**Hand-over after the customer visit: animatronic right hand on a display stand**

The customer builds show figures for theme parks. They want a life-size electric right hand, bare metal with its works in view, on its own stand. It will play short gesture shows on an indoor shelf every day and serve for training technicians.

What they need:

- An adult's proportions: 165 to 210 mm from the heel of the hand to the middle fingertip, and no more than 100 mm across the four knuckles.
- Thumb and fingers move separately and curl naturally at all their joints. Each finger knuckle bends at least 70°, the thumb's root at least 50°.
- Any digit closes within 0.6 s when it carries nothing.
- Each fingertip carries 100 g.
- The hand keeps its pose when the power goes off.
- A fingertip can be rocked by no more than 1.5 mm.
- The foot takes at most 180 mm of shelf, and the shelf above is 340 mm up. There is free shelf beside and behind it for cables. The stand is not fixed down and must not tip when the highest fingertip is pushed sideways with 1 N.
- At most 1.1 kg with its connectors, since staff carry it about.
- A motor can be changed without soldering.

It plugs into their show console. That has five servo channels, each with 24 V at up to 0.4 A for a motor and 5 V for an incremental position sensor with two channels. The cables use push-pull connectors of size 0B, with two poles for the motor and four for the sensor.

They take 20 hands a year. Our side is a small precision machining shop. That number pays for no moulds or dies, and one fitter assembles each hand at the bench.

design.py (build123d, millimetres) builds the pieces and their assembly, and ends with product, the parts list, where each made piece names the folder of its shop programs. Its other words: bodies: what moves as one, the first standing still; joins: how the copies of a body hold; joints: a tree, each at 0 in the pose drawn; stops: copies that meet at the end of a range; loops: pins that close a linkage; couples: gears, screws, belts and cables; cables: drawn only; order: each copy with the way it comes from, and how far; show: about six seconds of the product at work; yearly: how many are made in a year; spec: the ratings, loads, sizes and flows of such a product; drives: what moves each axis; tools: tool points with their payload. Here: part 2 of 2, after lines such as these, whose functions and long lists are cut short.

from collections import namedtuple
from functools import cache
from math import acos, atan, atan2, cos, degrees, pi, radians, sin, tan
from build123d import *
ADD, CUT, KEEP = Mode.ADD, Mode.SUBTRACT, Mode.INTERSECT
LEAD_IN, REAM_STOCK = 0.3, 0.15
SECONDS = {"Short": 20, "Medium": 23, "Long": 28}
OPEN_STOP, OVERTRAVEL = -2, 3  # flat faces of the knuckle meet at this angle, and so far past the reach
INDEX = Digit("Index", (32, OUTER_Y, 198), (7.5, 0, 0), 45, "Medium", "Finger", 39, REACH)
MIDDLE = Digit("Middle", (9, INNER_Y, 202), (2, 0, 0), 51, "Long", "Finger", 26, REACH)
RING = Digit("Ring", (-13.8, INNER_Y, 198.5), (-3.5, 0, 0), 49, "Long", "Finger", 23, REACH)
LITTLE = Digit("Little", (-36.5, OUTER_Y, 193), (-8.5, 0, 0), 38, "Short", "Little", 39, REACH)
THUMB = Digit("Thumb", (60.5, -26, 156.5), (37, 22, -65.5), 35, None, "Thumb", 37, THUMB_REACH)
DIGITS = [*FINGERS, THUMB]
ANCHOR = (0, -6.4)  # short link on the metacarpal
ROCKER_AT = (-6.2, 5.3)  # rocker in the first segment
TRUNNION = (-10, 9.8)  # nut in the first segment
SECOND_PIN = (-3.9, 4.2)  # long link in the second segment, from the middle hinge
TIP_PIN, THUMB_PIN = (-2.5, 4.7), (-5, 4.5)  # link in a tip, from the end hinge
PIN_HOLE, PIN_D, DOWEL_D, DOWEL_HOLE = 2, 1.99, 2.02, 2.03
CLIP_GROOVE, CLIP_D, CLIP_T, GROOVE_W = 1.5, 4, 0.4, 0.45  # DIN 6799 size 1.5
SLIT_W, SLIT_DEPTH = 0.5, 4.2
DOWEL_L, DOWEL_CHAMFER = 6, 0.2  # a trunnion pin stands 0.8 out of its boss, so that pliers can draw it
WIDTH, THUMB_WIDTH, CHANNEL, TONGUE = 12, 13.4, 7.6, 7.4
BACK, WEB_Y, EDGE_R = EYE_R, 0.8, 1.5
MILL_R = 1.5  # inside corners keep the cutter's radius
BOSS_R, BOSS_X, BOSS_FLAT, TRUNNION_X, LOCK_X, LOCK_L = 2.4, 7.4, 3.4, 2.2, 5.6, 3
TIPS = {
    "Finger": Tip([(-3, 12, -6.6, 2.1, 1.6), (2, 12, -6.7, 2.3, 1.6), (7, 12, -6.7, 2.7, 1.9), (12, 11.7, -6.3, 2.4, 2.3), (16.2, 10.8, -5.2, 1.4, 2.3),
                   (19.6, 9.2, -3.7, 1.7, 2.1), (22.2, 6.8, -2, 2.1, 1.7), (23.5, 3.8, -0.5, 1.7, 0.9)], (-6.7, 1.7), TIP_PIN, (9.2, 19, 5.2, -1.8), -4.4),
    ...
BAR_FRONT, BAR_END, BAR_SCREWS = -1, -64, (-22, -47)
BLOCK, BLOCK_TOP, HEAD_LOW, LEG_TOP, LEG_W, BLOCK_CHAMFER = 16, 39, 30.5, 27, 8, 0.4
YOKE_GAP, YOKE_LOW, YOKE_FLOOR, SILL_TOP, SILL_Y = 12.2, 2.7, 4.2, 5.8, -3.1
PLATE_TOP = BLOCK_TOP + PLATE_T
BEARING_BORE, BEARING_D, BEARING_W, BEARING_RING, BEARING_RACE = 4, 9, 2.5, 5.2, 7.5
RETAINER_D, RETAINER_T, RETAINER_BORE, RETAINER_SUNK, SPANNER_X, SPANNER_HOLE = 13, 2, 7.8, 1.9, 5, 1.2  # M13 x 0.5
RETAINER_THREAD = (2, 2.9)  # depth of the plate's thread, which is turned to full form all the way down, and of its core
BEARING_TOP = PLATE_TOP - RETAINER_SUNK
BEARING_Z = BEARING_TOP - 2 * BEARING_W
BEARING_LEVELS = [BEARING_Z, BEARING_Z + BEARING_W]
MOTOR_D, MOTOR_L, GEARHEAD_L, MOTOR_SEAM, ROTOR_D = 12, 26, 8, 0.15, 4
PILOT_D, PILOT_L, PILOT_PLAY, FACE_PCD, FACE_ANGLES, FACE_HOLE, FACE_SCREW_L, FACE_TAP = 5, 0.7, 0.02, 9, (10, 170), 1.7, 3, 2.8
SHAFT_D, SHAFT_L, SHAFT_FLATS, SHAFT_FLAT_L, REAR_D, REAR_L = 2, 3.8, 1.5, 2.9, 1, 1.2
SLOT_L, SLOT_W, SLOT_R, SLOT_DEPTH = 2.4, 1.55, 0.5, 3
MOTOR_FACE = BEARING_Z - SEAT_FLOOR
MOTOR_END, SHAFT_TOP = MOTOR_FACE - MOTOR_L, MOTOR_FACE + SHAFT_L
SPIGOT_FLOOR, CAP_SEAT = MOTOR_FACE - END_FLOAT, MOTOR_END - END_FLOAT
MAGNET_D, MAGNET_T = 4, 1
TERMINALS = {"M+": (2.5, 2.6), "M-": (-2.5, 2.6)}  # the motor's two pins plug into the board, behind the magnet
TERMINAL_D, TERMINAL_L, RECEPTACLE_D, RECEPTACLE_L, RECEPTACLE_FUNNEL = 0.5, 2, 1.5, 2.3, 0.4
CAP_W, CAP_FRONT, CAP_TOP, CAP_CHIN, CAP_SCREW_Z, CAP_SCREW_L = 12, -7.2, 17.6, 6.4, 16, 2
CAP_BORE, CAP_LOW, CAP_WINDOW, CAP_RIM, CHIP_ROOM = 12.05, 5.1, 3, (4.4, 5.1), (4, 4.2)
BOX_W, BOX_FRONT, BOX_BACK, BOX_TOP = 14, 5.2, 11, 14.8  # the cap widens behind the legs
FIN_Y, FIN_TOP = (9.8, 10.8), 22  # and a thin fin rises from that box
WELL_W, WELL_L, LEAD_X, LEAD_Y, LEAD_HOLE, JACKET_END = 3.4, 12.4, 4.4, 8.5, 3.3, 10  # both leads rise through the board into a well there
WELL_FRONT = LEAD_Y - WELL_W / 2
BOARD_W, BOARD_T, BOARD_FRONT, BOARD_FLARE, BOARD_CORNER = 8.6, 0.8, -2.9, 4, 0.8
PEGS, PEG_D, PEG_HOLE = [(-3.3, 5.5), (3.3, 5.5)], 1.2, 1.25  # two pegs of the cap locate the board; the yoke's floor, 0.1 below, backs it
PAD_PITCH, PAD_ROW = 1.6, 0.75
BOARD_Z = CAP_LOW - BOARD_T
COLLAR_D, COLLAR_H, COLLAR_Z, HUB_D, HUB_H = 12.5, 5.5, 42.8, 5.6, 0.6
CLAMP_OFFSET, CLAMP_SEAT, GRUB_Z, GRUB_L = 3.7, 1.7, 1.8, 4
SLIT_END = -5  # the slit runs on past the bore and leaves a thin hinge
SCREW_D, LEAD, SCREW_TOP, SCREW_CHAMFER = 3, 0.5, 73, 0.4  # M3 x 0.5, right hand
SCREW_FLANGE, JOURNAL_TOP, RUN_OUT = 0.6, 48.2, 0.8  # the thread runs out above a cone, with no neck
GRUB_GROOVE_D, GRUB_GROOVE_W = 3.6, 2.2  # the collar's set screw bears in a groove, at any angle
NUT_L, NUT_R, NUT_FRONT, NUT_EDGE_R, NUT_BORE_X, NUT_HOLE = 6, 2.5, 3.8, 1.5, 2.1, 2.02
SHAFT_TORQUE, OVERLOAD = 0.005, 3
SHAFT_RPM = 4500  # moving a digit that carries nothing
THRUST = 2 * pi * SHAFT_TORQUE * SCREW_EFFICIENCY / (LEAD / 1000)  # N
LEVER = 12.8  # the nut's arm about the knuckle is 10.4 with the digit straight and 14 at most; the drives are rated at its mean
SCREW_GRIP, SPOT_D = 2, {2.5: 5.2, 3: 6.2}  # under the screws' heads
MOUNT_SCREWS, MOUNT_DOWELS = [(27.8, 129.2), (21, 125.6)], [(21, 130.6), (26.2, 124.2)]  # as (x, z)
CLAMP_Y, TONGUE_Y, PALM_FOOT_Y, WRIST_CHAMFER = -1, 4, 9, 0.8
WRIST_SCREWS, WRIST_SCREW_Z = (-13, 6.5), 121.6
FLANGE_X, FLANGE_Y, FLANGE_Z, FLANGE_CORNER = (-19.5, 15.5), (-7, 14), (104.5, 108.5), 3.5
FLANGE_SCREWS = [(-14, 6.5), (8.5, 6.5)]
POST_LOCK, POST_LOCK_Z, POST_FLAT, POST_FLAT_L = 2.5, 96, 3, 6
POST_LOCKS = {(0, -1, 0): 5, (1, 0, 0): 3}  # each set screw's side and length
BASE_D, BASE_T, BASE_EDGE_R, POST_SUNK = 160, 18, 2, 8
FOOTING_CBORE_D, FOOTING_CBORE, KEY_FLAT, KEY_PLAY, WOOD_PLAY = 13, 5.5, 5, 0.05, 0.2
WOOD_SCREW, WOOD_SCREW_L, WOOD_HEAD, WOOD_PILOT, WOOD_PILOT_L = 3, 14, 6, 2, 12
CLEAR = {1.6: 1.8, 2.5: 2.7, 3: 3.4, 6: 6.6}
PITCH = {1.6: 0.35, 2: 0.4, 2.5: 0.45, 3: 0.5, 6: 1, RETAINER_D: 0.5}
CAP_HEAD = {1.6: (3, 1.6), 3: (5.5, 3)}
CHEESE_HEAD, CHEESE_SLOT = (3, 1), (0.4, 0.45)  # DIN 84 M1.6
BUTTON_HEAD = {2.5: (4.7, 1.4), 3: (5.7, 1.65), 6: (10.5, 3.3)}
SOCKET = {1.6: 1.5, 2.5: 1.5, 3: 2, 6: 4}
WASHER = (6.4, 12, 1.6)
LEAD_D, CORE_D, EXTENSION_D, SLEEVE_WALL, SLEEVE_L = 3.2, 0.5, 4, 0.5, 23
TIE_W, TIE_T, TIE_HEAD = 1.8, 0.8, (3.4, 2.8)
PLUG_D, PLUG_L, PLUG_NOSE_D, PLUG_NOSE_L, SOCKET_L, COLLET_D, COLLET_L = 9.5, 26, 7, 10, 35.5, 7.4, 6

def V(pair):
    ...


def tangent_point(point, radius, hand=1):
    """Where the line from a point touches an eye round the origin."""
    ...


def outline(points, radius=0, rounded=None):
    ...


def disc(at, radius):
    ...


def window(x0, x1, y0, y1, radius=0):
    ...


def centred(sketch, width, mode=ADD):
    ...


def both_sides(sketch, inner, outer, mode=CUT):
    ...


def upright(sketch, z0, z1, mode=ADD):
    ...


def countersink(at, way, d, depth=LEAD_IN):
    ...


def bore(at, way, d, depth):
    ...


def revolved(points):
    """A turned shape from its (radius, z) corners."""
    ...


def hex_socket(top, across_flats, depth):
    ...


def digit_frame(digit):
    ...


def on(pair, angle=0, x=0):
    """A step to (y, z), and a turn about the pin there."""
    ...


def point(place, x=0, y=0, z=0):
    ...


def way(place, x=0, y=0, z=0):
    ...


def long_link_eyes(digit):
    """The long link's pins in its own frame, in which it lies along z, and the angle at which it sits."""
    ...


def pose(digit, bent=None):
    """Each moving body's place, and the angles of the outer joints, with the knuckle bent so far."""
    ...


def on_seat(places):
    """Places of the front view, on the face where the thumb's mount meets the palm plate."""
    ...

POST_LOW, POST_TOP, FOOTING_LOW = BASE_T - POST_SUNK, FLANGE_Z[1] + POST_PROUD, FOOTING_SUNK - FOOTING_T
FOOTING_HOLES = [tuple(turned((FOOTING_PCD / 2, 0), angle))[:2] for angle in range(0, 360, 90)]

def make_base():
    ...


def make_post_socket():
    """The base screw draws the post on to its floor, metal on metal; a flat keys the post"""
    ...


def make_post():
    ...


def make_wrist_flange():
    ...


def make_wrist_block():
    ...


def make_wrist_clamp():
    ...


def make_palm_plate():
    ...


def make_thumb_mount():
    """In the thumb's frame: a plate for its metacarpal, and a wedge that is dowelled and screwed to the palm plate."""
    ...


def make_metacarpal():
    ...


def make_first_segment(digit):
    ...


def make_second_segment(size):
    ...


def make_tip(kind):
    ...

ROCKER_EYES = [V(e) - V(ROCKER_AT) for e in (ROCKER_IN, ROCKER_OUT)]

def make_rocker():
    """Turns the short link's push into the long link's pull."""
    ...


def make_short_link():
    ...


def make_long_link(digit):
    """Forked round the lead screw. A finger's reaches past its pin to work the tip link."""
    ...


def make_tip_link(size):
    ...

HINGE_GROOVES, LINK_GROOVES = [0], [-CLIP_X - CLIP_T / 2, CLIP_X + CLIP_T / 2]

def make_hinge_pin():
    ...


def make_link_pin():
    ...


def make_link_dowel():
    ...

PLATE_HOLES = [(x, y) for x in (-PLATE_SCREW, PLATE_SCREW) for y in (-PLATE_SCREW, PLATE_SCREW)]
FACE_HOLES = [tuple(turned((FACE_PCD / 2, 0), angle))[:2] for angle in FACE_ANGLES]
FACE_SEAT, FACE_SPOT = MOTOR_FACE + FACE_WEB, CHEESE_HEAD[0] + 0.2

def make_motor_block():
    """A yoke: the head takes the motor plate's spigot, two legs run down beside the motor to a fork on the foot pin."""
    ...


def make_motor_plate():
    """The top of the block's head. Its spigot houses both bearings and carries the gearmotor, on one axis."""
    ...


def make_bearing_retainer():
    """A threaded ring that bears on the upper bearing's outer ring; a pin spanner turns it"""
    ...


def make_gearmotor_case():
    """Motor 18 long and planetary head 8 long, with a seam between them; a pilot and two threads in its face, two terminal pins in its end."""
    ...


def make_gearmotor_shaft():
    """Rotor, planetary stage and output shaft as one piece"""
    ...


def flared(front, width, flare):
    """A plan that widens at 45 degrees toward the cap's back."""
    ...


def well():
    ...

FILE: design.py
def make_encoder_cap():
    """Slips over the motor's end, and stands on the yoke's floor by two rims with the board between them. It carries no torque and no thrust."""
    (room_x, room_y), half = CHIP_ROOM, CAP_W / 2
    with BuildPart() as cap:
        upright(window(-half, half, CAP_FRONT, WELL_FRONT), CAP_LOW, CAP_TOP)
        chamfer(cap.faces().sort_by(Axis.Z)[-1].edges().sort_by(Axis.Y)[0], BLOCK_CHAMFER)
        upright(outline(flared(0, CAP_W, BOX_FRONT)), CAP_LOW, BOX_TOP)
        upright(well(), CAP_LOW, BOX_TOP, CUT)
        upright(window(-half, half, *FIN_Y), BOX_TOP, FIN_TOP)
        upright(window(-CAP_W, CAP_W, CAP_FRONT, -CAP_WINDOW), CAP_LOW, CAP_CHIN, CUT)
        both_sides(window(-CAP_WINDOW, CAP_WINDOW, YOKE_FLOOR, CAP_LOW), *CAP_RIM, ADD)
        for at in PEGS:
            upright(disc(at, PEG_D / 2), BOARD_Z, CAP_LOW)
        bore((0, 0, CAP_TOP), (0, 0, -1), CAP_BORE, CAP_TOP - CAP_SEAT)
        countersink((0, 0, CAP_TOP), (0, 0, -1), CAP_BORE)
        centred(window(-CAP_WINDOW, CAP_WINDOW, CAP_SEAT, CAP_TOP), BLOCK, CUT)
        upright(window(-room_x, room_x, -CAP_WINDOW, room_y, MILL_R), CAP_LOW, CAP_SEAT, CUT)
        bore((0, 0, CAP_SCREW_Z), (0, -1, 0), 1.6, CAP_W)
    return cap.part


BOARD_PLAN = flared(BOARD_FRONT, BOARD_W, BOARD_FLARE)
# Each core's net, its lead's side, and its pad's column and row
CORES = [("A", -1, -1, -1), ("GND", -1, -1, 1), ("+5V", -1, 0, -1), ("B", -1, 0, 1), ("M+", 1, 1, -1), ("M-", 1, 1, 1)]
PADS = {net: (column * PAD_PITCH, LEAD_Y + row * PAD_ROW) for net, _, column, row in CORES}


def make_encoder_board():
    with BuildPart() as board:
        upright(outline(BOARD_PLAN, BOARD_CORNER, BOARD_PLAN[::len(BOARD_PLAN) - 1]), 0, BOARD_T)
        for x in (-LEAD_X, LEAD_X):
            bore((x, LEAD_Y, 0), (0, 0, 1), LEAD_HOLE, BOARD_T)
        for x, y in PEGS:
            bore((x, y, 0), (0, 0, 1), PEG_HOLE, BOARD_T)
    return board.part


def make_potting():
    """Poured from above into the well, whose floor is the bonded board. It grips both jackets and buries the cores"""
    with BuildPart() as potting:
        upright(well(), CAP_LOW, BOX_TOP - 1)
    return potting.part


def make_receptacle():
    with BuildPart() as receptacle:
        add(make_ring(0, RECEPTACLE_D, RECEPTACLE_L))
        bore((0, 0, RECEPTACLE_L), (0, 0, -1), TERMINAL_D, TERMINAL_L)
        countersink((0, 0, RECEPTACLE_L), (0, 0, -1), TERMINAL_D, RECEPTACLE_FUNNEL)
    return receptacle.part


COLLAR_LAND = COLLAR_Z - BEARING_TOP  # reaches down to the upper bearing's inner ring
CLAMP_AT = (CLAMP_OFFSET, -CLAMP_SEAT, COLLAR_H / 2)


def make_collar():
    """Clamps the lead screw's journal above the bearings and passes the opening thrust to them; its set screw locks it. It carries no torque."""
    r, hub, land, hole = COLLAR_D / 2, HUB_D / 2, BEARING_RING / 2, BEARING_BORE / 2
    with BuildPart() as collar:
        revolved([(hole, -COLLAR_LAND), (land, -COLLAR_LAND), (land, 0), (r - LEAD_IN, 0), (r, LEAD_IN), (r, COLLAR_H - LEAD_IN), (r - LEAD_IN, COLLAR_H),
                  (hub, COLLAR_H), (hub, COLLAR_H + HUB_H), (hole, COLLAR_H + HUB_H)])
        upright(window(SLIT_END, COLLAR_D, -SLIT_W / 2, SLIT_W / 2), -COLLAR_H, COLLAR_D, CUT)
        bore(CLAMP_AT, (0, -1, 0), CAP_HEAD[1.6][0] + 0.2, COLLAR_D)
        bore(CLAMP_AT, (0, 1, 0), CLEAR[1.6], CLAMP_SEAT)
        bore(CLAMP_AT, (0, 1, 0), 1.6, COLLAR_D)
        bore((0, 0, GRUB_Z), (0, -1, 0), 2, COLLAR_D)
    return collar.part


SCREW_LOW, CONE_TOP, GROOVE_Z = BEARING_Z - SCREW_FLANGE, JOURNAL_TOP + (BEARING_BORE - SCREW_D) / 2, COLLAR_Z + GRUB_Z
THREAD_LOW = CONE_TOP + RUN_OUT


def make_lead_screw():
    """Flange, journal and thread in one piece, with a slot for the motor's shaft. The bar is bought quenched and tempered, to 600 MPa yield, and cut as sold."""
    flange, journal, r = BEARING_RING / 2, BEARING_BORE / 2, SCREW_D / 2
    with BuildPart() as screw:
        revolved([(0, SCREW_LOW), (flange, SCREW_LOW), (flange, BEARING_Z), (journal, BEARING_Z), (journal, JOURNAL_TOP), (r, CONE_TOP),
                  (r, SCREW_TOP - SCREW_CHAMFER), (r - SCREW_CHAMFER, SCREW_TOP), (0, SCREW_TOP)])
        revolve(Plane.XZ * window(GRUB_GROOVE_D / 2, flange, GROOVE_Z - GRUB_GROOVE_W / 2, GROOVE_Z + GRUB_GROOVE_W / 2), Axis.Z, mode=CUT)
        upright(window(-SLOT_L / 2, SLOT_L / 2, -SLOT_W / 2, SLOT_W / 2, SLOT_R), SCREW_LOW, SCREW_LOW + SLOT_DEPTH, CUT)
        chamfer(screw.faces().sort_by(Axis.Z)[0].inner_wires()[0].edges(), LEAD_IN)
    return screw.part


def make_nut():
    """Red bearing-grade acetal, its back rounded to pass the rocker; origin on its trunnion axis."""
    half = NUT_L / 2
    y, z = tangent_point((0, -half), NUT_R)
    with BuildPart() as nut:
        centred(disc((0, 0), NUT_R), TONGUE)
        centred(outline([(-NUT_FRONT, -half), (0, -half), (y, z), (y, -z), (0, half), (-NUT_FRONT, half)], NUT_EDGE_R, [(-NUT_FRONT, half)]), TONGUE)
        bore((0, 0, -half), (0, 0, 1), SCREW_D, NUT_L)
        both_sides(disc((0, 0), NUT_HOLE / 2), NUT_BORE_X, TONGUE)
    return nut.part


# ---------------------------------------------------------------- bought pieces
def make_screw(d, length, button=False):
    across_head, height = (BUTTON_HEAD if button else CAP_HEAD)[d]
    r = across_head / 2
    head = [(r, 0), (r, 0.15 * height), (0.8 * r, 0.6 * height), (0.48 * r, height)] if button else [(r, 0), (r, 0.9 * height), (r - 0.1 * height, height)]
    with BuildPart() as screw:
        revolved([(0, -length), (0.38 * d, -length), (d / 2, 0.12 * d - length), (d / 2, 0), *head, (0, height)])
        hex_socket(height, SOCKET[d], 0.55 * height)
    return screw.part


def make_set_screw(d, length):
    with BuildPart() as screw:
        revolved([(0, -length), (0.38 * d, -length), (d / 2, 0.12 * d - length), (d / 2, 0), (0, 0)])
        hex_socket(0, 0.45 * d, 0.39 * length)
    return screw.part


def make_face_screw():
    (across_head, height), (width, depth) = CHEESE_HEAD, CHEESE_SLOT
    with BuildPart() as screw:
        revolved([(0, -FACE_SCREW_L), (0.6, -FACE_SCREW_L), (0.8, 0.2 - FACE_SCREW_L), (0.8, 0), (across_head / 2, 0), (across_head / 2, height), (0, height)])
        centred(window(-width / 2, width / 2, height - depth, height), across_head, CUT)
    return screw.part


def make_wood_screw():
    r, head = WOOD_SCREW / 2, WOOD_HEAD / 2
    with BuildPart() as screw:
        revolved([(0, -WOOD_SCREW_L), (0.1, -WOOD_SCREW_L), (r, 1.2 * WOOD_SCREW - WOOD_SCREW_L), (r, r - head), (head, 0), (0, 0)])
        hex_socket(0, SOCKET[WOOD_SCREW], 1)
    return screw.part


def make_dowel():
    with BuildPart() as dowel:
        upright(disc((0, 0), PIN_HOLE / 2), 0, DOWEL_L)
        chamfer(dowel.edges().filter_by(GeomType.CIRCLE), DOWEL_CHAMFER)
    return dowel.part


def make_ring(inside, outside, height):
    with BuildPart() as ring:
        upright(disc((0, 0), outside / 2), 0, height)
        if inside:
            bore((0, 0, 0), (0, 0, 1), inside, height)
    return ring.part


def make_bearing_outer():
    """With its balls and cage, which stand back from the faces."""
    with BuildPart() as ring:
        add(make_ring(BEARING_RACE, BEARING_D, BEARING_W))
        revolve(Plane.XZ * window(BEARING_RING / 2 + 0.02, BEARING_D / 2, 0.3, BEARING_W - 0.3), Axis.Z)
    return ring.part


def make_clip():
    """Open toward -y."""
    with BuildPart() as clip:
        add(make_ring(CLIP_GROOVE, CLIP_D, CLIP_T))
        upright(outline([(-0.64, 0), (0.64, 0), (0.64, -0.8), (1, -CLIP_D / 2), (-1, -CLIP_D / 2), (-0.64, -0.8)]), 0, CLIP_T, CUT)
    return clip.part


def make_sleeve(d):
    return make_ring(d + 0.1, d + 0.1 + 2 * SLEEVE_WALL, SLEEVE_L)


def make_tie(d):
    """Drawn tight round a cable, its tail cut off."""
    width, height = TIE_HEAD
    with BuildPart() as tie:
        add(make_ring(d, d + 2 * TIE_T, TIE_W))
        upright(window(-width / 2, width / 2, d / 2 + TIE_T / 2, d / 2 + TIE_T / 2 + height), (TIE_W - width) / 2, (TIE_W + width) / 2)
    return tie.part


def connector_shell(length):
    """Collet nut, shell and the ribbed grip of a push-pull connector, from the cable's end."""
    r, shell = PLUG_D / 2, PLUG_D / 2 - 0.4
    ribs = [p for k in range(4) for p in ((r, 13 + 2 * k), (r, 14.5 + 2 * k), (r - 0.25, 14.75 + 2 * k))]
    return [(0, 0), (COLLET_D / 2 - 0.6, 0), (COLLET_D / 2, 2), (COLLET_D / 2, COLLET_L), (shell, COLLET_L), (shell, 13), *ribs, (shell, 21), (shell, length - 2), (r, length - 2), (r, length)]


def make_plug():
    with BuildPart() as plug:
        revolved([*connector_shell(PLUG_L), (PLUG_NOSE_D / 2, PLUG_L), (PLUG_NOSE_D / 2, PLUG_L + PLUG_NOSE_L), (0, PLUG_L + PLUG_NOSE_L)])
    return plug.part


def make_socket():
    with BuildPart() as socket:
        revolved([*connector_shell(SOCKET_L), (0, SOCKET_L)])
        bore((0, 0, SOCKET_L), (0, 0, -1), PLUG_NOSE_D, PLUG_NOSE_L)
    return socket.part


# ---------------------------------------------------------------- leads
# Each digit has a red motor lead and a black encoder lead, which drop from its board on either side of the foot. A lead's way: points in the
# hand's frame, the two ends of its marker sleeve, points down to the stand, and its plug (x, y, height of what it lies on, heading from +y toward +x).
Lead = namedtuple("Lead", "digit kind before sleeve after plug")
LEADS = [
    Lead(INDEX, "Motor", [(27, 7, 134), (21.5, 1.5, 129.5), (9.5, -8.5, 127.5)], ((6.5, -14, 123), (4, -27, 107.5)), [(-6, -32.5, 84), (-12, -28, 58), (-12, -12, 32)], (-8, 14, BASE_T, 14)),
    Lead(INDEX, "Encoder", [(16, 5.5, 132), (7.5, -7.5, 124)], ((3, -14.5, 113), (-4, -17, 93.5)), [(-11, -18, 70), (-13, -5, 45), (-6, 16, 31)], (9, 38, BASE_T, 14)),
    Lead(MIDDLE, "Motor", [(9, 8, 132)], ((1.5, -9.5, 123.5), (-4.5, -24, 108)), [(-16, -25.5, 82), (-22, -12, 50), (-22, 16, 29)], (-14, 42, BASE_T, 14)),
    Lead(MIDDLE, "Encoder", [(1, 8.5, 132.5)], ((-2.5, -6.5, 124.5), (-10.5, -24.5, 107)), [(-21, -28, 82), (-34, -20, 50), (-44, 0, 28)], (-44, 20, BASE_T, 14)),
    Lead(RING, "Motor", [(-5.5, 11.5, 133)], ((-9, -8.5, 124), (-16, -25, 107.5)), [(-26, -33, 82), (-32, -27, 54), (-36, -9, 29)], (-33, 13, BASE_T, 14)),
    Lead(RING, "Encoder", [(-17, 13, 132)], ((-28.5, -5.5, 115), (-33, -12, 93)), [(-47, -18, 60), (-73, -10, 29), (-86, 18, 11)], (-80, 42, 0, 14)),
    Lead(LITTLE, "Motor", [(-24.5, 8, 123)], ((-32.5, 3, 105), (-40.5, -5.5, 85)), [(-51.5, -9, 59.5), (-66, -7, 33)], (-68, 14, BASE_T, 14)),
    Lead(LITTLE, "Encoder", [(-32.5, 7.5, 119.5)], ((-37, 5.5, 100.5), (-42, 4, 79.5)), [(-60, -4, 52), (-84, -8, 25), (-98, 3, 9)], (-98, 24, 0, 14)),
    Lead(THUMB, "Motor", [(19, -6.5, 101)], ((16, -0.5, 86.5), (15, 12, 68)), [(16, 38, 42), (21, 72, 22)], (28, 108, 0, 13)),
    Lead(THUMB, "Encoder", [(19, 1.5, 106)], ((21.5, 7.5, 81), (25, 17, 60)), [(31, 40, 33), (38, 74, 20)], (45, 106, 0, 13)),
]
SIDES = {"Encoder": -1, "Motor": 1}
# An extension's way from its socket: how far it has closed in on the bundle, up, and on; its marker sleeve starts at the third point.
# It runs to the console, but ends here on the shelf
EXTENSION, BUNDLE = [(0, 2, 20), (0.08, 9, 55), (0.2, 15, 95), (0.28, 15, 120), (0.42, None, 175)], -40
# A tie at each end of a plug pair tells its digit
TIE_COLOURS = {"Thumb": "#6b4226", "Index": "#d8281e", "Middle": "#f0701e", "Ring": "#ecc81e", "Little": "#3c9a32"}


def sleeve_place(lead):
    top, low = map(V, lead.sleeve)
    return Plane(top, z_dir=low - top).location


def plug_place(lead):
    x, y, floor, heading = lead.plug
    return Plane((x, y, floor + PLUG_D / 2), x_dir=(cos(radians(heading)), -sin(radians(heading)), 0), z_dir=(sin(radians(heading)), cos(radians(heading)), 0)).location


def socket_place(lead):
    return plug_place(lead) * Pos(0, 0, PLUG_L + SOCKET_L) * Rot(0, 180, 0)


def tie_place(connector):
    """On the cable, just behind a plug or a socket."""
    return connector * Pos(0, 0, -TIE_HEAD[0]) * Rot(0, 0, 180 if way(connector, y=1).Z < 0 else 0)


def extension_points(lead):
    plug, height = plug_place(lead), lead.plug[2] + PLUG_D / 2
    aside = BUNDLE - point(plug).dot(way(plug, x=1))
    places = [(point(plug, share * aside, 0, PLUG_L + SOCKET_L + along), up) for share, up, along in EXTENSION]
    return [Vector(at.X, at.Y, EXTENSION_D / 2 if up is None else height + up) for at, up in places]


def extension_sleeve_place(lead):
    start, toward = extension_points(lead)[2:4]
    return Plane(start, z_dir=toward - start).location


def cable(d, finish, stops):
    """stops: body, place, and the direction if it is fixed; elsewhere the cable runs smoothly on."""
    places = [s[1] for s in stops]
    legs = [(b - a).normalized() for a, b in zip(places, places[1:])]
    smooth = [a + b for a, b in zip(legs[:1] + legs, legs + legs[-1:])]
    return {"d": d, "finish": finish, "through": [[body, list(at), list((fixed or free).normalized())] for (body, at, fixed), free in zip(stops, smooth)]}


def straight(place, start, end, body="stand"):
    """Two stops between which a cable runs along a place's z."""
    return [(body, point(place, z=z), way(place, z=end - start)) for z in (start, end)]


def lead_cable(lead):
    stops = straight(pose(lead.digit)["block"] * Pos(SIDES[lead.kind] * LEAD_X, LEAD_Y, 0), JACKET_END, BOARD_Z, f"{lead.digit.name.lower()} block")
    stops += [("stand", V(p), None) for p in lead.before] + straight(sleeve_place(lead), 0, SLEEVE_L)
    stops += [("stand", V(p), None) for p in lead.after] + straight(plug_place(lead), -TIE_HEAD[0], 0)
    return cable(LEAD_D, "#d83c14 rubber" if lead.kind == "Motor" else "black rubber", stops)


def core_wire(digit, net, side, column, row):
    """A core of 0.09 mm2 arches over in the well from its jacket to its pad, and is soldered under the board"""
    block, (x, y) = pose(digit)["block"], PADS[net]
    start = side * (LEAD_X + CORE_D * (1.6 - abs(column)))
    arch = [(start, JACKET_END, (0, 0, 1)), ((start + x) / 2, JACKET_END + abs(start - x) / 2, (-side, 0, 0)), (x, JACKET_END, (0, 0, -1)), (x, CAP_LOW, (0, 0, -1))]
    return cable(CORE_D, "black plastic", [(f"{digit.name.lower()} block", point(block, at, y, z), way(block, *heading)) for at, z, heading in arch])


def extension_cable(lead):
    places = [("stand", at, None) for at in extension_points(lead)]
    return cable(EXTENSION_D, "#2a2a2a rubber", straight(socket_place(lead), 0, -TIE_HEAD[0]) + places[:2] + straight(extension_sleeve_place(lead), 0, SLEEVE_L) + places[4:])


# ---------------------------------------------------------------- assembly
ALONG_X = Rot(0, 90, 0)
FROM_FRONT, FROM_BACK, FROM_BELOW = Rot(90, 0, 0), Rot(-90, 0, 0), Rot(180, 0, 0)
WASHER_Z = FOOTING_CBORE - WASHER[2]


def hinges(digit):
    """The body that each hinge pin stays with, and its place."""
    p = pose(digit)
    return [("bar", p["bar"]), ("first", p["first"] * on((0, digit.first)))] + ([("second", p["second"] * on((0, SECONDS[digit.second])))] if digit.second else [])


def link_pins(digit):
    """The body of each link pin, and its place, turned so that +y is the way out of its recess."""
    p = pose(digit)
    pins = [("bar", p["bar"] * on(ANCHOR)), ("first", p["first"] * on(ROCKER_AT, -115))]
    return pins + ([("second", p["second"] * on(SECOND_PIN, 180))] if digit.second else []) + [("tip", p["tip"] * on(TIPS[digit.tip].pin, 180))]


def foot_pins(digit):
    return [("block", pose(digit)["block"] * on((0, 0), -90))]


def clips(digit):
    outside = [(b, at * Pos(x - CLIP_T / 2, 0, 0)) for b, at in link_pins(digit) + foot_pins(digit) for x in LINK_GROOVES]
    return [(b, at * Pos(-CLIP_T / 2, 0, 0)) for b, at in hinges(digit)] + outside


def link_dowels(digit):
    p = pose(digit)
    return [("rocker", p["rocker"] * on(ROCKER_EYES[0])), ("long", p["long"])] + ([("long", p["long"] * on(long_link_eyes(digit)[1]))] if digit.second else [])


def collar_place(digit):
    return pose(digit)["block"] * Pos(0, 0, COLLAR_Z)


def ties(digit, connector):
    return [tie_place(connector(lead)) for lead in LEADS if lead.digit == digit]


if __name__ == "__main__":
    bar, rocker, short_link, nut = make_metacarpal(), make_rocker(), make_short_link(), make_nut()
    seconds, tip_links = ({size: make(size) for size in SECONDS} for make in (make_second_segment, make_tip_link))
    tips = {kind: make_tip(kind) for kind in TIPS}
    hinge_pin, link_pin, clip = make_hinge_pin(), make_link_pin(), make_clip()
    dowel, link_dowel, wood_screw = make_dowel(), make_link_dowel(), make_wood_screw()
    block, plate, case, shaft = make_motor_block(), make_motor_plate(), make_gearmotor_case(), make_gearmotor_shaft()
    cap, board, potting, collar, lead_screw = make_encoder_cap(), make_encoder_board(), make_potting(), make_collar(), make_lead_screw()
    inner_ring, outer_ring, magnet = make_ring(BEARING_BORE, BEARING_RING, BEARING_W), make_bearing_outer(), make_ring(REAR_D, MAGNET_D, MAGNET_T)
    retainer, receptacle, face_screw = make_bearing_retainer(), make_receptacle(), make_face_screw()
    plate_screw, clamp_screw, bar_screw = make_screw(1.6, 6), make_screw(1.6, 6), make_screw(2.5, 5, button=True)
    flange_screw, wrist_screw, mount_screw = make_screw(3, 8), make_screw(3, 16, button=True), make_screw(3, 6, button=True)
    trunnion_lock, cap_screw, collar_lock = make_set_screw(1.6, LOCK_L), make_set_screw(1.6, CAP_SCREW_L), make_set_screw(2, GRUB_L)
    post_locks = [Plane((0, 0, POST_LOCK_Z), z_dir=side).offset(POST_FLAT + length).location * make_set_screw(POST_LOCK, length) for side, length in POST_LOCKS.items()]
    plug, socket, sleeve, extension_sleeve = make_plug(), make_socket(), make_sleeve(LEAD_D), make_sleeve(EXTENSION_D)
    lead_tie, extension_tie = make_tie(LEAD_D), make_tie(EXTENSION_D)
    assembly = Compound(children=[
        Location() * make_base(),  # Base-1
        Location() * make_post_socket(),  # Post socket-1
        *[Pos(x, y, FOOTING_LOW) * FROM_BELOW * wood_screw for x, y in FOOTING_HOLES],  # Socket screw
        Location() * make_post(),  # Post-1
        Pos(0, 0, WASHER_Z) * make_ring(*WASHER),  # Base washer-1
        Pos(0, 0, WASHER_Z) * FROM_BELOW * make_screw(6, 16, button=True),  # Base screw-1
        Location() * make_wrist_flange(),  # Wrist flange-1
        post_locks[0],  # Post set screw-1
        post_locks[1],  # Post side set screw-1
        Location() * make_wrist_block(),  # Wrist block-1
        *[Pos(x, y, FLANGE_Z[0]) * FROM_BELOW * flange_screw for x, y in FLANGE_SCREWS],  # Flange screw
        Location() * make_wrist_clamp(),  # Wrist clamp-1
        *[Pos(x, CLAMP_Y, WRIST_SCREW_Z) * FROM_FRONT * wrist_screw for x in WRIST_SCREWS],  # Wrist screw
        Location() * make_palm_plate(),  # Palm plate-1
        digit_frame(THUMB) * make_thumb_mount(),  # Thumb mount-1
        *[pose(d)["bar"] * bar for d in DIGITS],  # Metacarpal
        *[pose(d)["bar"] * Pos(0, BACK + SCREW_GRIP, z) * FROM_BACK * bar_screw for d in DIGITS for z in BAR_SCREWS],  # Metacarpal screw
        *[Pos(at) * Pos(0, SCREW_GRIP, 0) * FROM_BACK * mount_screw for at in on_seat(MOUNT_SCREWS)],  # Mount screw
        *[Pos(at) * FROM_BACK * Pos(0, 0, -DOWEL_L / 2) * dowel for at in on_seat(MOUNT_DOWELS)],  # Mount dowel
        pose(INDEX)["first"] * make_first_segment(INDEX),  # Index first segment-1
        pose(MIDDLE)["first"] * make_first_segment(MIDDLE),  # Middle first segment-1
        pose(RING)["first"] * make_first_segment(RING),  # Ring first segment-1
        pose(LITTLE)["first"] * make_first_segment(LITTLE),  # Little first segment-1
        pose(THUMB)["first"] * make_first_segment(THUMB),  # Thumb first segment-1
        pose(INDEX)["second"] * seconds["Medium"],  # Medium second segment-1
        *[pose(d)["second"] * seconds["Long"] for d in (MIDDLE, RING)],  # Long second segment
        pose(LITTLE)["second"] * seconds["Short"],  # Short second segment-1
        *[pose(d)["tip"] * tips["Finger"] for d in (INDEX, MIDDLE, RING)],  # Finger tip
        pose(LITTLE)["tip"] * tips["Little"],  # Little tip-1
        pose(THUMB)["tip"] * tips["Thumb"],  # Thumb tip-1
        *[pose(d)["rocker"] * rocker for d in DIGITS],  # Rocker
        *[pose(d)["short"] * short_link for d in DIGITS],  # Short link
        pose(INDEX)["long"] * make_long_link(INDEX),  # Index long link-1
        pose(MIDDLE)["long"] * make_long_link(MIDDLE),  # Middle long link-1

        pose(RING)["long"] * make_long_link(RING),  # Ring long link-1
        pose(LITTLE)["long"] * make_long_link(LITTLE),  # Little long link-1
        pose(THUMB)["long"] * make_long_link(THUMB),  # Thumb long link-1
        pose(INDEX)["tip link"] * tip_links["Medium"],  # Medium tip link-1
        *[pose(d)["tip link"] * tip_links["Long"] for d in (MIDDLE, RING)],  # Long tip link
        pose(LITTLE)["tip link"] * tip_links["Short"],  # Short tip link-1
        *[at * ALONG_X * hinge_pin for d in DIGITS for _, at in hinges(d)],  # Hinge pin
        *[at * ALONG_X * link_pin for d in DIGITS for _, at in link_pins(d)],  # Link pin
        *[at * ALONG_X * clip for d in DIGITS for _, at in clips(d)],  # Clip
        *[at * ALONG_X * link_dowel for d in DIGITS for _, at in link_dowels(d)],  # Link dowel
        *[pose(d)["nut"] * nut for d in DIGITS],  # Nut
        *[pose(d)["first"] * on(TRUNNION) * Rot(0, a, 0) * Pos(0, 0, TRUNNION_X) * dowel for d in DIGITS for a in (-90, 90)],  # Trunnion pin
        *[pose(d)["first"] * on(TRUNNION, x=x) * FROM_FRONT * Pos(0, 0, PIN_HOLE / 2 + LOCK_L) * trunnion_lock for d in DIGITS for x in (-LOCK_X, LOCK_X)],  # Trunnion set screw
        *[pose(d)["block"] * block for d in DIGITS],  # Motor block
        *[at * ALONG_X * link_pin for d in DIGITS for _, at in foot_pins(d)],  # Foot pin
        *[pose(d)["block"] * plate for d in DIGITS],  # Motor plate
        *[pose(d)["block"] * Pos(x, y, PLATE_TOP) * plate_screw for d in DIGITS for x, y in PLATE_HOLES],  # Plate screw
        *[pose(d)["block"] * Pos(0, 0, z) * outer_ring for d in DIGITS for z in BEARING_LEVELS],  # Bearing outer ring
        *[pose(d)["block"] * Pos(0, 0, z) * inner_ring for d in DIGITS for z in BEARING_LEVELS],  # Bearing inner ring
        *[pose(d)["block"] * case for d in DIGITS],  # Gearmotor case
        *[pose(d)["block"] * shaft for d in DIGITS],  # Gearmotor shaft
        *[pose(d)["block"] * Pos(x, y, FACE_SEAT) * face_screw for d in DIGITS for x, y in FACE_HOLES],  # Face screw
        *[pose(d)["block"] * Pos(0, 0, BEARING_TOP) * retainer for d in DIGITS],  # Bearing retainer
        *[pose(d)["block"] * Pos(0, 0, MOTOR_END - REAR_L) * magnet for d in DIGITS],  # Encoder magnet
        *[pose(d)["block"] * cap for d in DIGITS],  # Encoder cap
        *[pose(d)["block"] * Pos(0, 0, BOARD_Z) * board for d in DIGITS],  # Encoder board
        *[pose(d)["block"] * Pos(x, y, CAP_LOW) * receptacle for d in DIGITS for x, y in TERMINALS.values()],  # Motor receptacle
        *[pose(d)["block"] * potting for d in DIGITS],  # Potting
        *[pose(d)["block"] * Pos(0, -MOTOR_D / 2 - CAP_SCREW_L, CAP_SCREW_Z) * FROM_FRONT * cap_screw for d in DIGITS],  # Cap set screw
        *[collar_place(d) * collar for d in DIGITS],  # Collar
        *[collar_place(d) * Pos(*CLAMP_AT) * FROM_FRONT * clamp_screw for d in DIGITS],  # Clamp screw
        *[collar_place(d) * Pos(0, -GRUB_GROOVE_D / 2 - GRUB_L, GRUB_Z) * FROM_FRONT * collar_lock for d in DIGITS],  # Collar set screw
        *[pose(d)["block"] * lead_screw for d in DIGITS],  # Lead screw
        *[sleeve_place(lead) * sleeve for lead in LEADS],  # Marker sleeve
        *[plug_place(lead) * plug for lead in LEADS[::2]],  # Motor plug
        *[socket_place(lead) * socket for lead in LEADS[::2]],  # Motor socket
        *[plug_place(lead) * plug for lead in LEADS[1::2]],  # Encoder plug
        *[socket_place(lead) * socket for lead in LEADS[1::2]],  # Encoder socket
        *[extension_sleeve_place(lead) * extension_sleeve for lead in LEADS],  # Extension sleeve
        *[at * lead_tie for at in ties(INDEX, plug_place)],  # Index lead tie
        *[at * extension_tie for at in ties(INDEX, socket_place)],  # Index extension tie
        *[at * lead_tie for at in ties(MIDDLE, plug_place)],  # Middle lead tie
        *[at * extension_tie for at in ties(MIDDLE, socket_place)],  # Middle extension tie
        *[at * lead_tie for at in ties(RING, plug_place)],  # Ring lead tie
        *[at * extension_tie for at in ties(RING, socket_place)],  # Ring extension tie
        *[at * lead_tie for at in ties(LITTLE, plug_place)],  # Little lead tie
        *[at * extension_tie for at in ties(LITTLE, socket_place)],  # Little extension tie
        *[at * lead_tie for at in ties(THUMB, plug_place)],  # Thumb lead tie
        *[at * extension_tie for at in ties(THUMB, socket_place)],  # Thumb extension tie
    ])


# ---------------------------------------------------------------- product
def made(name, material, finish, **more):
    return {name: {"folder": name.lower().replace(" ", "_"), "material": material, "finish": finish, **more}}


def thread(male, d, start, end, pitch=None):
    return {"male": male, "d": d, "pitch": pitch or PITCH[d], "from": list(start), "to": list(end)}


ALLOY, ALUMINIUM, BRONZE = "aluminium 7075-T6", "aluminium 6061-T6", "phosphor bronze"
STAINLESS, HARD_STAINLESS = "stainless steel 303", "stainless steel 420"
NICKEL, TEAL = "nickel", "#0c4c62 anodised aluminium"
GEARMOTOR = "coreless DC servo motor 12 x 18, 24 V 2 W, with 4:1 planetary head 12 x 8, 5 mN m at 3250 rpm"
BEARING = "deep-groove ball bearing 618/4, open, 4 x 9 x 2.5, static rating 225 N"
MOTOR_PAIR, ENCODER_PAIR = "push-pull connector pair 0B, 2 pins, 10 A, key G", "push-pull connector pair 0B, 4 pins, 7 A, key A"
# Every fixed thread in metal gets a removable locking compound
HARDWARE = {
    "Clip": "DIN6799 1.5",
    "Trunnion pin": "ISO2338 2x6",
    "Mount dowel": "ISO2338 2x6",
    "Socket screw": "WOOD 3x14",
    "Base screw": "ISO7380 M6x16",
    "Base washer": "ISO7089 M6",
    "Post set screw": "ISO4026 M2.5x5",
    "Post side set screw": "ISO4026 M2.5x3",
    "Flange screw": "ISO4762 M3x8",
    "Wrist screw": "ISO7380 M3x16",
    "Metacarpal screw": "ISO7380 M2.5x5",
    "Mount screw": "ISO7380 M3x6",
    "Trunnion set screw": "ISO4026 M1.6x3",
    "Plate screw": "ISO4762 M1.6x6",
    "Clamp screw": "ISO4762 M1.6x6",
    "Collar set screw": "ISO4026 M2x4",
}

pieces = {
    **made("Base", "plywood", "#c9781e varnished plywood"),
    **made("Post socket", ALUMINIUM, "aluminium"),
    **made("Post", STAINLESS, "stainless steel"),
    **made("Wrist flange", ALUMINIUM, NICKEL),
    **made("Wrist block", ALUMINIUM, "#202024 anodised aluminium"),
    **made("Wrist clamp", ALUMINIUM, NICKEL),
    **made("Palm plate", ALLOY, NICKEL),
    **made("Thumb mount", ALLOY, NICKEL),
    **made("Metacarpal", ALLOY, NICKEL),
    **made("Rocker", BRONZE, "bronze"),
    **made("Short link", BRONZE, "bronze"),
    **made("Hinge pin", HARD_STAINLESS, "stainless steel"),
    **made("Link pin", HARD_STAINLESS, "stainless steel"),
    **made("Foot pin", HARD_STAINLESS, "stainless steel", folder="link_pin"),
    **made("Link dowel", HARD_STAINLESS, "stainless steel"),
    **made("Nut", "acetal (POM)", "#d8320f plastic", threads=[thread(False, SCREW_D, (0, 0, -NUT_L / 2), (0, 0, NUT_L / 2))]),
    **made("Motor block", ALUMINIUM, TEAL),
    **made("Motor plate", ALUMINIUM, TEAL, threads=[thread(False, RETAINER_D, (0, 0, PLATE_TOP), (0, 0, PLATE_TOP - RETAINER_THREAD[0]))]),
    **made("Bearing retainer", STAINLESS, "stainless steel", threads=[thread(True, RETAINER_D, (0, 0, 0), (0, 0, RETAINER_T))]),
    **made("Encoder cap", ALLOY, "anodised aluminium"),
    **made("Encoder board", "FR4", "green plastic"),
    **made("Collar", STAINLESS, "stainless steel"),
    **made("Lead screw", HARD_STAINLESS, "stainless steel", threads=[thread(True, SCREW_D, (0, 0, THREAD_LOW), (0, 0, SCREW_TOP))]),
    "Gearmotor case": {"bought": GEARMOTOR, "finish": "stainless steel", "grams": 14,
                       "threads": [thread(False, 1.6, (x, y, MOTOR_FACE), (x, y, MOTOR_FACE - FACE_TAP)) for x, y in FACE_HOLES]},
    "Gearmotor shaft": {"bought": GEARMOTOR, "finish": "stainless steel", "grams": 3},
    "Bearing outer ring": {"bought": BEARING, "finish": "steel", "material": "steel", "grams": 0.5},
    "Bearing inner ring": {"bought": BEARING, "finish": "steel", "material": "steel", "grams": 0.2},
    "Face screw": {"bought": "slotted cheese head screw DIN 84 M1.6 x 3", "finish": "stainless steel", "material": "stainless steel 304", "grams": 0.1,
                   "threads": [thread(True, 1.6, (0, 0, 0), (0, 0, -FACE_SCREW_L))]},
    # Nipped to 0.01 N m, its soft tip only keeps the cap from rattling on the motor's can
    "Cap set screw": {"bought": "set screw with nylon tip M1.6 x 2", "finish": "stainless steel", "material": "stainless steel 304", "grams": 0.03,
                      "threads": [thread(True, 1.6, (0, 0, 0), (0, 0, -CAP_SCREW_L))]},
    "Encoder magnet": {"bought": "ring magnet 4 x 1 x 1, NdFeB, magnetised across its diameter", "finish": "nickel", "material": "steel", "grams": 0.1},
    "Motor receptacle": {"bought": "surface-mount pin receptacle for a 0.5 mm pin, floating contact, 2 A", "finish": "brass", "material": "brass", "grams": 0.03},
    "Potting": {"bought": "two-part epoxy potting compound", "finish": "black plastic", "material": "resin", "grams": 0.5},
    **{name: {"bought": size, "finish": "stainless steel"} for name, size in HARDWARE.items()},
    "Marker sleeve": {"bought": "heat-shrink cable marker sleeve 4.8 x 23", "finish": "#eadfb8 plastic", "material": "PVC", "grams": 0.2},
    "Extension sleeve": {"bought": "heat-shrink cable marker sleeve 6.4 x 23", "finish": "#dcdad2 plastic", "material": "PVC", "grams": 0.2},
    **{f"{digit} {where} tie": {"bought": "coloured nylon marker tie, 1.8 wide", "finish": f"{colour} plastic", "material": "pa66", "grams": 0.1}
       for digit, colour in TIE_COLOURS.items() for where in ("lead", "extension")},
    "Motor plug": {"bought": MOTOR_PAIR, "finish": "chrome", "material": "brass", "grams": 8},
    "Motor socket": {"bought": MOTOR_PAIR, "finish": "chrome", "material": "brass", "grams": 9},
    "Encoder plug": {"bought": ENCODER_PAIR, "finish": "chrome", "material": "brass", "grams": 8},
    "Encoder socket": {"bought": ENCODER_PAIR, "finish": "chrome", "material": "brass", "grams": 9},
}
for digit in DIGITS:
    pieces |= made(f"{digit.name} first segment", ALLOY, NICKEL) | made(f"{digit.name} long link", BRONZE, "bronze") | made(f"{digit.tip} tip", ALLOY, NICKEL)
for size in SECONDS:
    pieces |= made(f"{size} second segment", ALLOY, NICKEL) | made(f"{size} tip link", BRONZE, "bronze")

counts = {}


def copies(piece, number):
    """The names of the next copies of a piece."""
    counts[piece] = counts.get(piece, 0) + number
    return [f"{piece}-{k + 1}" for k in range(counts[piece] - number, counts[piece])]


def copy(piece):
    return copies(piece, 1)[0]


def put(what, place=Location(), toward=(0, 0, 1), travel=20):
    return {"put": [what] if isinstance(what, str) else what, "from": list(way(place, *toward)), "travel": travel}


bodies, joins, joints, stops, loops, couples, drives, tools = {"stand": []}, [], [], [], [], [], [], []
PLUS_X, MINUS_X, BEHIND, FRONT, ABOVE, BELOW = (1, 0, 0), (-1, 0, 0), (0, 1, 0), (0, -1, 0), (0, 0, 1), (0, 0, -1)


def add_digit(digit):
    """Lists a digit's bodies, joints and drive, and the steps that build it aside; gives the screws that fix it."""
    p, name, finger = pose(digit), digit.name.lower(), bool(digit.second)
    c = {piece: copy(piece) for piece in ("Metacarpal", "Rocker", "Short link", "Nut", "Motor block", "Motor plate", "Bearing retainer", "Gearmotor case", "Gearmotor shaft",
                                          "Encoder magnet", "Encoder cap", "Encoder board", "Potting", "Cap set screw", "Collar", "Clamp screw", "Collar set screw", "Lead screw")}
    first, long_link, tip = copy(f"{digit.name} first segment"), copy(f"{digit.name} long link"), copy(f"{digit.tip} tip")
    second, tip_link = (copy(f"{digit.second} second segment"), copy(f"{digit.second} tip link")) if finger else (None, None)
    trunnions, locks, plate_screws, receptacles = copies("Trunnion pin", 2), copies("Trunnion set screw", 2), copies("Plate screw", 4), copies("Motor receptacle", 2)
    outer_rings, inner_rings, face_screws = copies("Bearing outer ring", 2), copies("Bearing inner ring", 2), copies("Face screw", 2)
    members = {"bar": [c["Metacarpal"]], "first": [first, *trunnions, *locks], "tip": [tip], "rocker": [c["Rocker"]], "short": [c["Short link"]], "long": [long_link],
               "nut": [c["Nut"]], **({"second": [second], "tip link": [tip_link]} if finger else {}),
               "block": [c[k] for k in ("Motor block", "Motor plate", "Bearing retainer", "Gearmotor case", "Encoder cap", "Encoder board", "Potting", "Cap set screw")]
               + outer_rings + face_screws + plate_screws + receptacles,
               "screw": [c[k] for k in ("Gearmotor shaft", "Encoder magnet", "Collar", "Clamp screw", "Collar set screw", "Lead screw")] + inner_rings}
    small = {}
    for piece, places in (("Hinge pin", hinges), ("Link pin", link_pins), ("Foot pin", foot_pins), ("Clip", clips), ("Link dowel", link_dowels)):
        small[piece] = [(copy(piece), at) for _, at in places(digit)]
        for (owner, _), (one, _) in zip(places(digit), small[piece]):
            members[owner].append(one)
    body = {key: f"{name} {key}" for key in members} | {"bar": "stand", "short": f"{name} short link", "long": f"{name} long link"}
    for key, group in members.items():
        bodies.setdefault(body[key], []).extend(group)
    dowels = [one for one, _ in small["Link dowel"]]
    joins.extend([[dowels[0], c["Rocker"], "press"], *[[one, long_link, "press"] for one in dowels[1:]], [c["Lead screw"], c["Collar"], "clamp"],
                  [c["Encoder magnet"], c["Gearmotor shaft"], "glue"], *[[c[k], c["Encoder cap"], "glue"] for k in ("Encoder board", "Potting")],
                  *[[one, c["Encoder board"], "solder"] for one in receptacles]])

    axis = list(way(p["bar"], *PLUS_X))

    def hinge(title, base, moves, at, **more):
        joints.append({"name": f"{name} {title}", "type": "hinge", "on": body[base], "moves": body[moves], "at": list(point(at)), "axis": axis, **more})

    def loop(one, other, at):
        loops.append({"between": [body[one], body[other]], "at": list(point(at)), "axis": axis})

    outer = "second" if finger else "tip"
    # The range is the controller's. All five digits home together on the flat faces of the open stop, at 300 rpm and a third of rated current.
    # Thumb and index never bar each other both at once on that way, so the zeros are taken when all five have stood still for a second.
    hinge("knuckle", "bar", "first", p["first"], range=[-digit.bent, digit.reach - digit.bent])
    stops.extend({"joint": f"{name} knuckle", "at": angle - digit.bent, "between": [first, c["Metacarpal"]]} for angle in (OPEN_STOP, digit.reach + OVERTRAVEL))
    hinge("middle joint" if finger else "end joint", "first", outer, p[outer])
    hinge("rocker", "first", "rocker", p["rocker"])
    hinge("short link", "rocker", "short", p["rocker"] * on(ROCKER_EYES[0]))
    hinge("long link", "rocker", "long", p["long"])
    hinge("block", "bar", "block", p["block"])
    loop("short", "bar", p["short"])
    loop("long", outer, p["long"] * on(long_link_eyes(digit)[0]))
    if finger:
        hinge("end joint", "second", "tip", p["tip"])
        hinge("tip link", "long", "tip link", p["tip link"])
        loop("tip link", "tip", p["tip"] * on(TIP_PIN))
    along = list(way(p["block"], *ABOVE))
    hinge("motor", "block", "screw", p["block"] * Pos(0, 0, BEARING_Z), axis=along)
    # The nut needs no guide in the block: it pulls in line with the foot pin, and its trunnions keep it from turning
    hinge("nut", "block", "nut", p["nut"], axis=along, type="slide")
    couples.append({"follows": f"{name} motor", "drive": f"{name} nut", "ratio": -360 / LEAD, "between": [c["Lead screw"], c["Nut"]]})
    loop("nut", "first", p["nut"])
    rated = round(THRUST * LEVER / 1000, 2)
    drives.append({"joint": f"{name} knuckle", "by": [c["Gearmotor case"], c["Gearmotor shaft"]], "rated": rated, "peak": round(OVERLOAD * rated, 2),
                   "speed": round(degrees(SHAFT_RPM / 60 * LEAD / LEVER))})
    z, _, palm, _, _ = TIPS[digit.tip].rows[-4]
    tools.append({"on": tip, "at": list(point(p["tip"], 0, palm, z)), "payload_kg": 0.1})

    def pinned(pin, pin_clips):
        return [put(*pin, PLUS_X, 14), *[put(one, at, BEHIND, 6) for one, at in pin_clips]]

    hinge_pins, pins, all_clips = small["Hinge pin"], small["Link pin"] + small["Foot pin"], small["Clip"]
    hinge_steps = [pinned(pin, all_clips[k:k + 1]) for k, pin in enumerate(hinge_pins)]
    pin_steps = [pinned(pin, all_clips[len(hinge_pins) + 2 * k:][:2]) for k, pin in enumerate(pins)]
    motor = p["block"]
    chain = [{"put": [c["Rocker"]]}, put(c["Short link"], p["short"], BELOW), put(dowels[0], motor, PLUS_X), put(long_link, p["long"], ABOVE), put(dowels[1], motor, PLUS_X)]
    if finger:
        chain += [put(tip_link, p["tip link"], ABOVE), put(dowels[2], motor, PLUS_X)]
    chain += [put(first, p["first"], BEHIND, 40), *pin_steps[1]]
    if finger:
        chain += [put(second, p["second"], BEHIND, 40), *hinge_steps[1], *pin_steps[2]]
    chain += [put(tip, p["tip"], ABOVE), *hinge_steps[-1], *pin_steps[-2], put(c["Metacarpal"], p["bar"], BEHIND), *hinge_steps[0], *pin_steps[0]]
    # The leads are soldered to the board and potted on the bench. Gearmotor, plate, bearings and screw are built there too, as a cartridge that plugs in and comes out again.
    board = [{"put": [c["Encoder board"]]}, put(receptacles, motor)]
    encoder = [{"put": [c["Encoder cap"]]}, {"group": f"{name} board", "steps": board}, put(f"@{name} board", motor, BELOW), {"put": [c["Potting"]], "in_place": "poured"}]
    gearmotor = [{"put": [c["Gearmotor case"], c["Gearmotor shaft"]]}, put(c["Encoder magnet"], motor, BELOW)]
    spindle = [{"put": [c["Lead screw"]]}, *[put(list(rings), motor, ABOVE, 40) for rings in zip(outer_rings, inner_rings)]]
    # The screw is turned until its slot drops over the shaft's flats; the retainer can't be seated before it has
    cartridge = [*gearmotor, put(c["Motor plate"], motor), put(face_screws, motor), {"group": f"{name} spindle", "steps": spindle}, put(f"@{name} spindle", motor),
                 put(c["Bearing retainer"], motor, ABOVE, 35), put(c["Collar"], motor, ABOVE, 35), put(c["Clamp screw"], motor, FRONT), put(c["Collar set screw"], motor, FRONT)]
    drive = [{"put": [c["Motor block"]]}, {"group": f"{name} encoder", "steps": encoder}, put(f"@{name} encoder", motor, BEHIND),
             {"group": f"{name} cartridge", "steps": cartridge}, put(f"@{name} cartridge", motor, ABOVE, 40), put(plate_screws, motor), put(c["Cap set screw"], motor, FRONT), put(c["Nut"], motor)]
    chain += [{"group": f"{name} drive", "steps": drive}, put(f"@{name} drive", motor, FRONT, 40), *pin_steps[-1],
              put(trunnions[0], motor, MINUS_X), put(trunnions[1], motor, PLUS_X), put(locks, p["first"], FRONT)]
    return {"group": name, "steps": chain}, copies("Metacarpal screw", 2)


built = {digit: add_digit(digit) for digit in DIGITS}


def fit_digit(digit):
    group, screws = built[digit]
    frame = digit_frame(digit)
    return [group, put(f"@{group['group']}", frame, FRONT, 60), put(screws, frame, BEHIND)]


hand = [{"put": ["Palm plate-1"]}, *[step for digit in (MIDDLE, RING, LITTLE, INDEX) for step in fit_digit(digit)],
        put(copies("Mount dowel", 2), toward=FRONT, travel=6), {"group": "thumb unit", "steps": [{"put": ["Thumb mount-1"]}, *fit_digit(THUMB)]},
        {"put": ["@thumb unit"], "path": [[0, -4, 0], [64, -48, 0]]}, put(copies("Mount screw", 2), toward=BEHIND)]
wrist = [{"put": ["Wrist flange-1"]}, put("Wrist block-1"), put(copies("Flange screw", 2), toward=BELOW), put("Wrist clamp-1")]
order = [{"put": ["Base-1"]}, put("Post socket-1", toward=BELOW), put(copies("Socket screw", 4), toward=BELOW), put("Post-1"), put("Base washer-1", toward=BELOW), put("Base screw-1", toward=BELOW),
         {"group": "wrist", "steps": wrist}, put("@wrist", travel=40), put("Post set screw-1", toward=FRONT), put("Post side set screw-1", toward=PLUS_X),
         {"group": "hand", "steps": hand}, put("@hand", travel=60), put(copies("Wrist screw", 2), toward=FRONT)]
# A sleeve is slid onto its lead before the plug is fitted; plug and socket are pushed together and lie loose on base or shelf
for lead in LEADS:
    pair = [copy(f"{lead.kind} plug"), copy(f"{lead.kind} socket")]
    order += [put(copy("Marker sleeve"), sleeve_place(lead)), put(copy("Extension sleeve"), extension_sleeve_place(lead)), put(pair),
              put([copy(f"{lead.digit.name} {where} tie") for where in ("lead", "extension")], travel=14)]
    if lead.plug[2]:
        joins.append([pair[0], "Base-1", "rests"])


def grip(**bent):
    return {f"{d.name.lower()} knuckle": bent[d.name.lower()] - d.bent for d in DIGITS if d.name.lower() in bent}


product = {
    "name": "Electric animatronic hand on its display stand",
    "yearly": 20,
    "pieces": pieces,
    "bodies": bodies,
    "joins": joins,
    "joints": joints,
    "stops": stops,
    "loops": loops,
    "couples": couples,
    "drives": drives,
    "tools": tools,
    # The console, a cabinet of its own, holds the fused supplies, five servo amplifiers and the stop button, which cuts the motor rail.
    # 24 V, 5 x 0.4 A peak: amplifier 1 to 5, motor socket and plug, red lead, encoder board, receptacles, gearmotor of that digit.
    # 5 V, 5 x 15 mA: amplifier 1 to 5, encoder socket and plug, black lead, encoder board; channels A and B return in the same lead.
    # The screws lock themselves, so there are no brakes.
    "cables": [*map(lead_cable, LEADS), *map(extension_cable, LEADS), *[core_wire(d, *core) for d in DIGITS for core in CORES]],
    "order": order,
    "show": [
        {"move": grip(index=3, middle=3, ring=3, little=3, thumb=3), "seconds": 0.8},
        {"move": grip(little=77, ring=45, middle=20), "seconds": 0.7},
        {"move": grip(ring=77, middle=77, index=77, thumb=22), "seconds": 0.8},
        {"move": grip(index=3, thumb=55), "seconds": 0.8},
        {"move": grip(middle=3), "seconds": 0.7},
        {"move": grip(ring=3, little=3, thumb=3), "seconds": 0.8},
        {"move": grip(index=51, middle=36, ring=28, little=22, thumb=41), "seconds": 0.9},
        {"move": grip(**{d.name.lower(): d.bent for d in DIGITS}), "seconds": 0.7},
    ],
    "spec": {"grams": 950, "volts": 24},
}
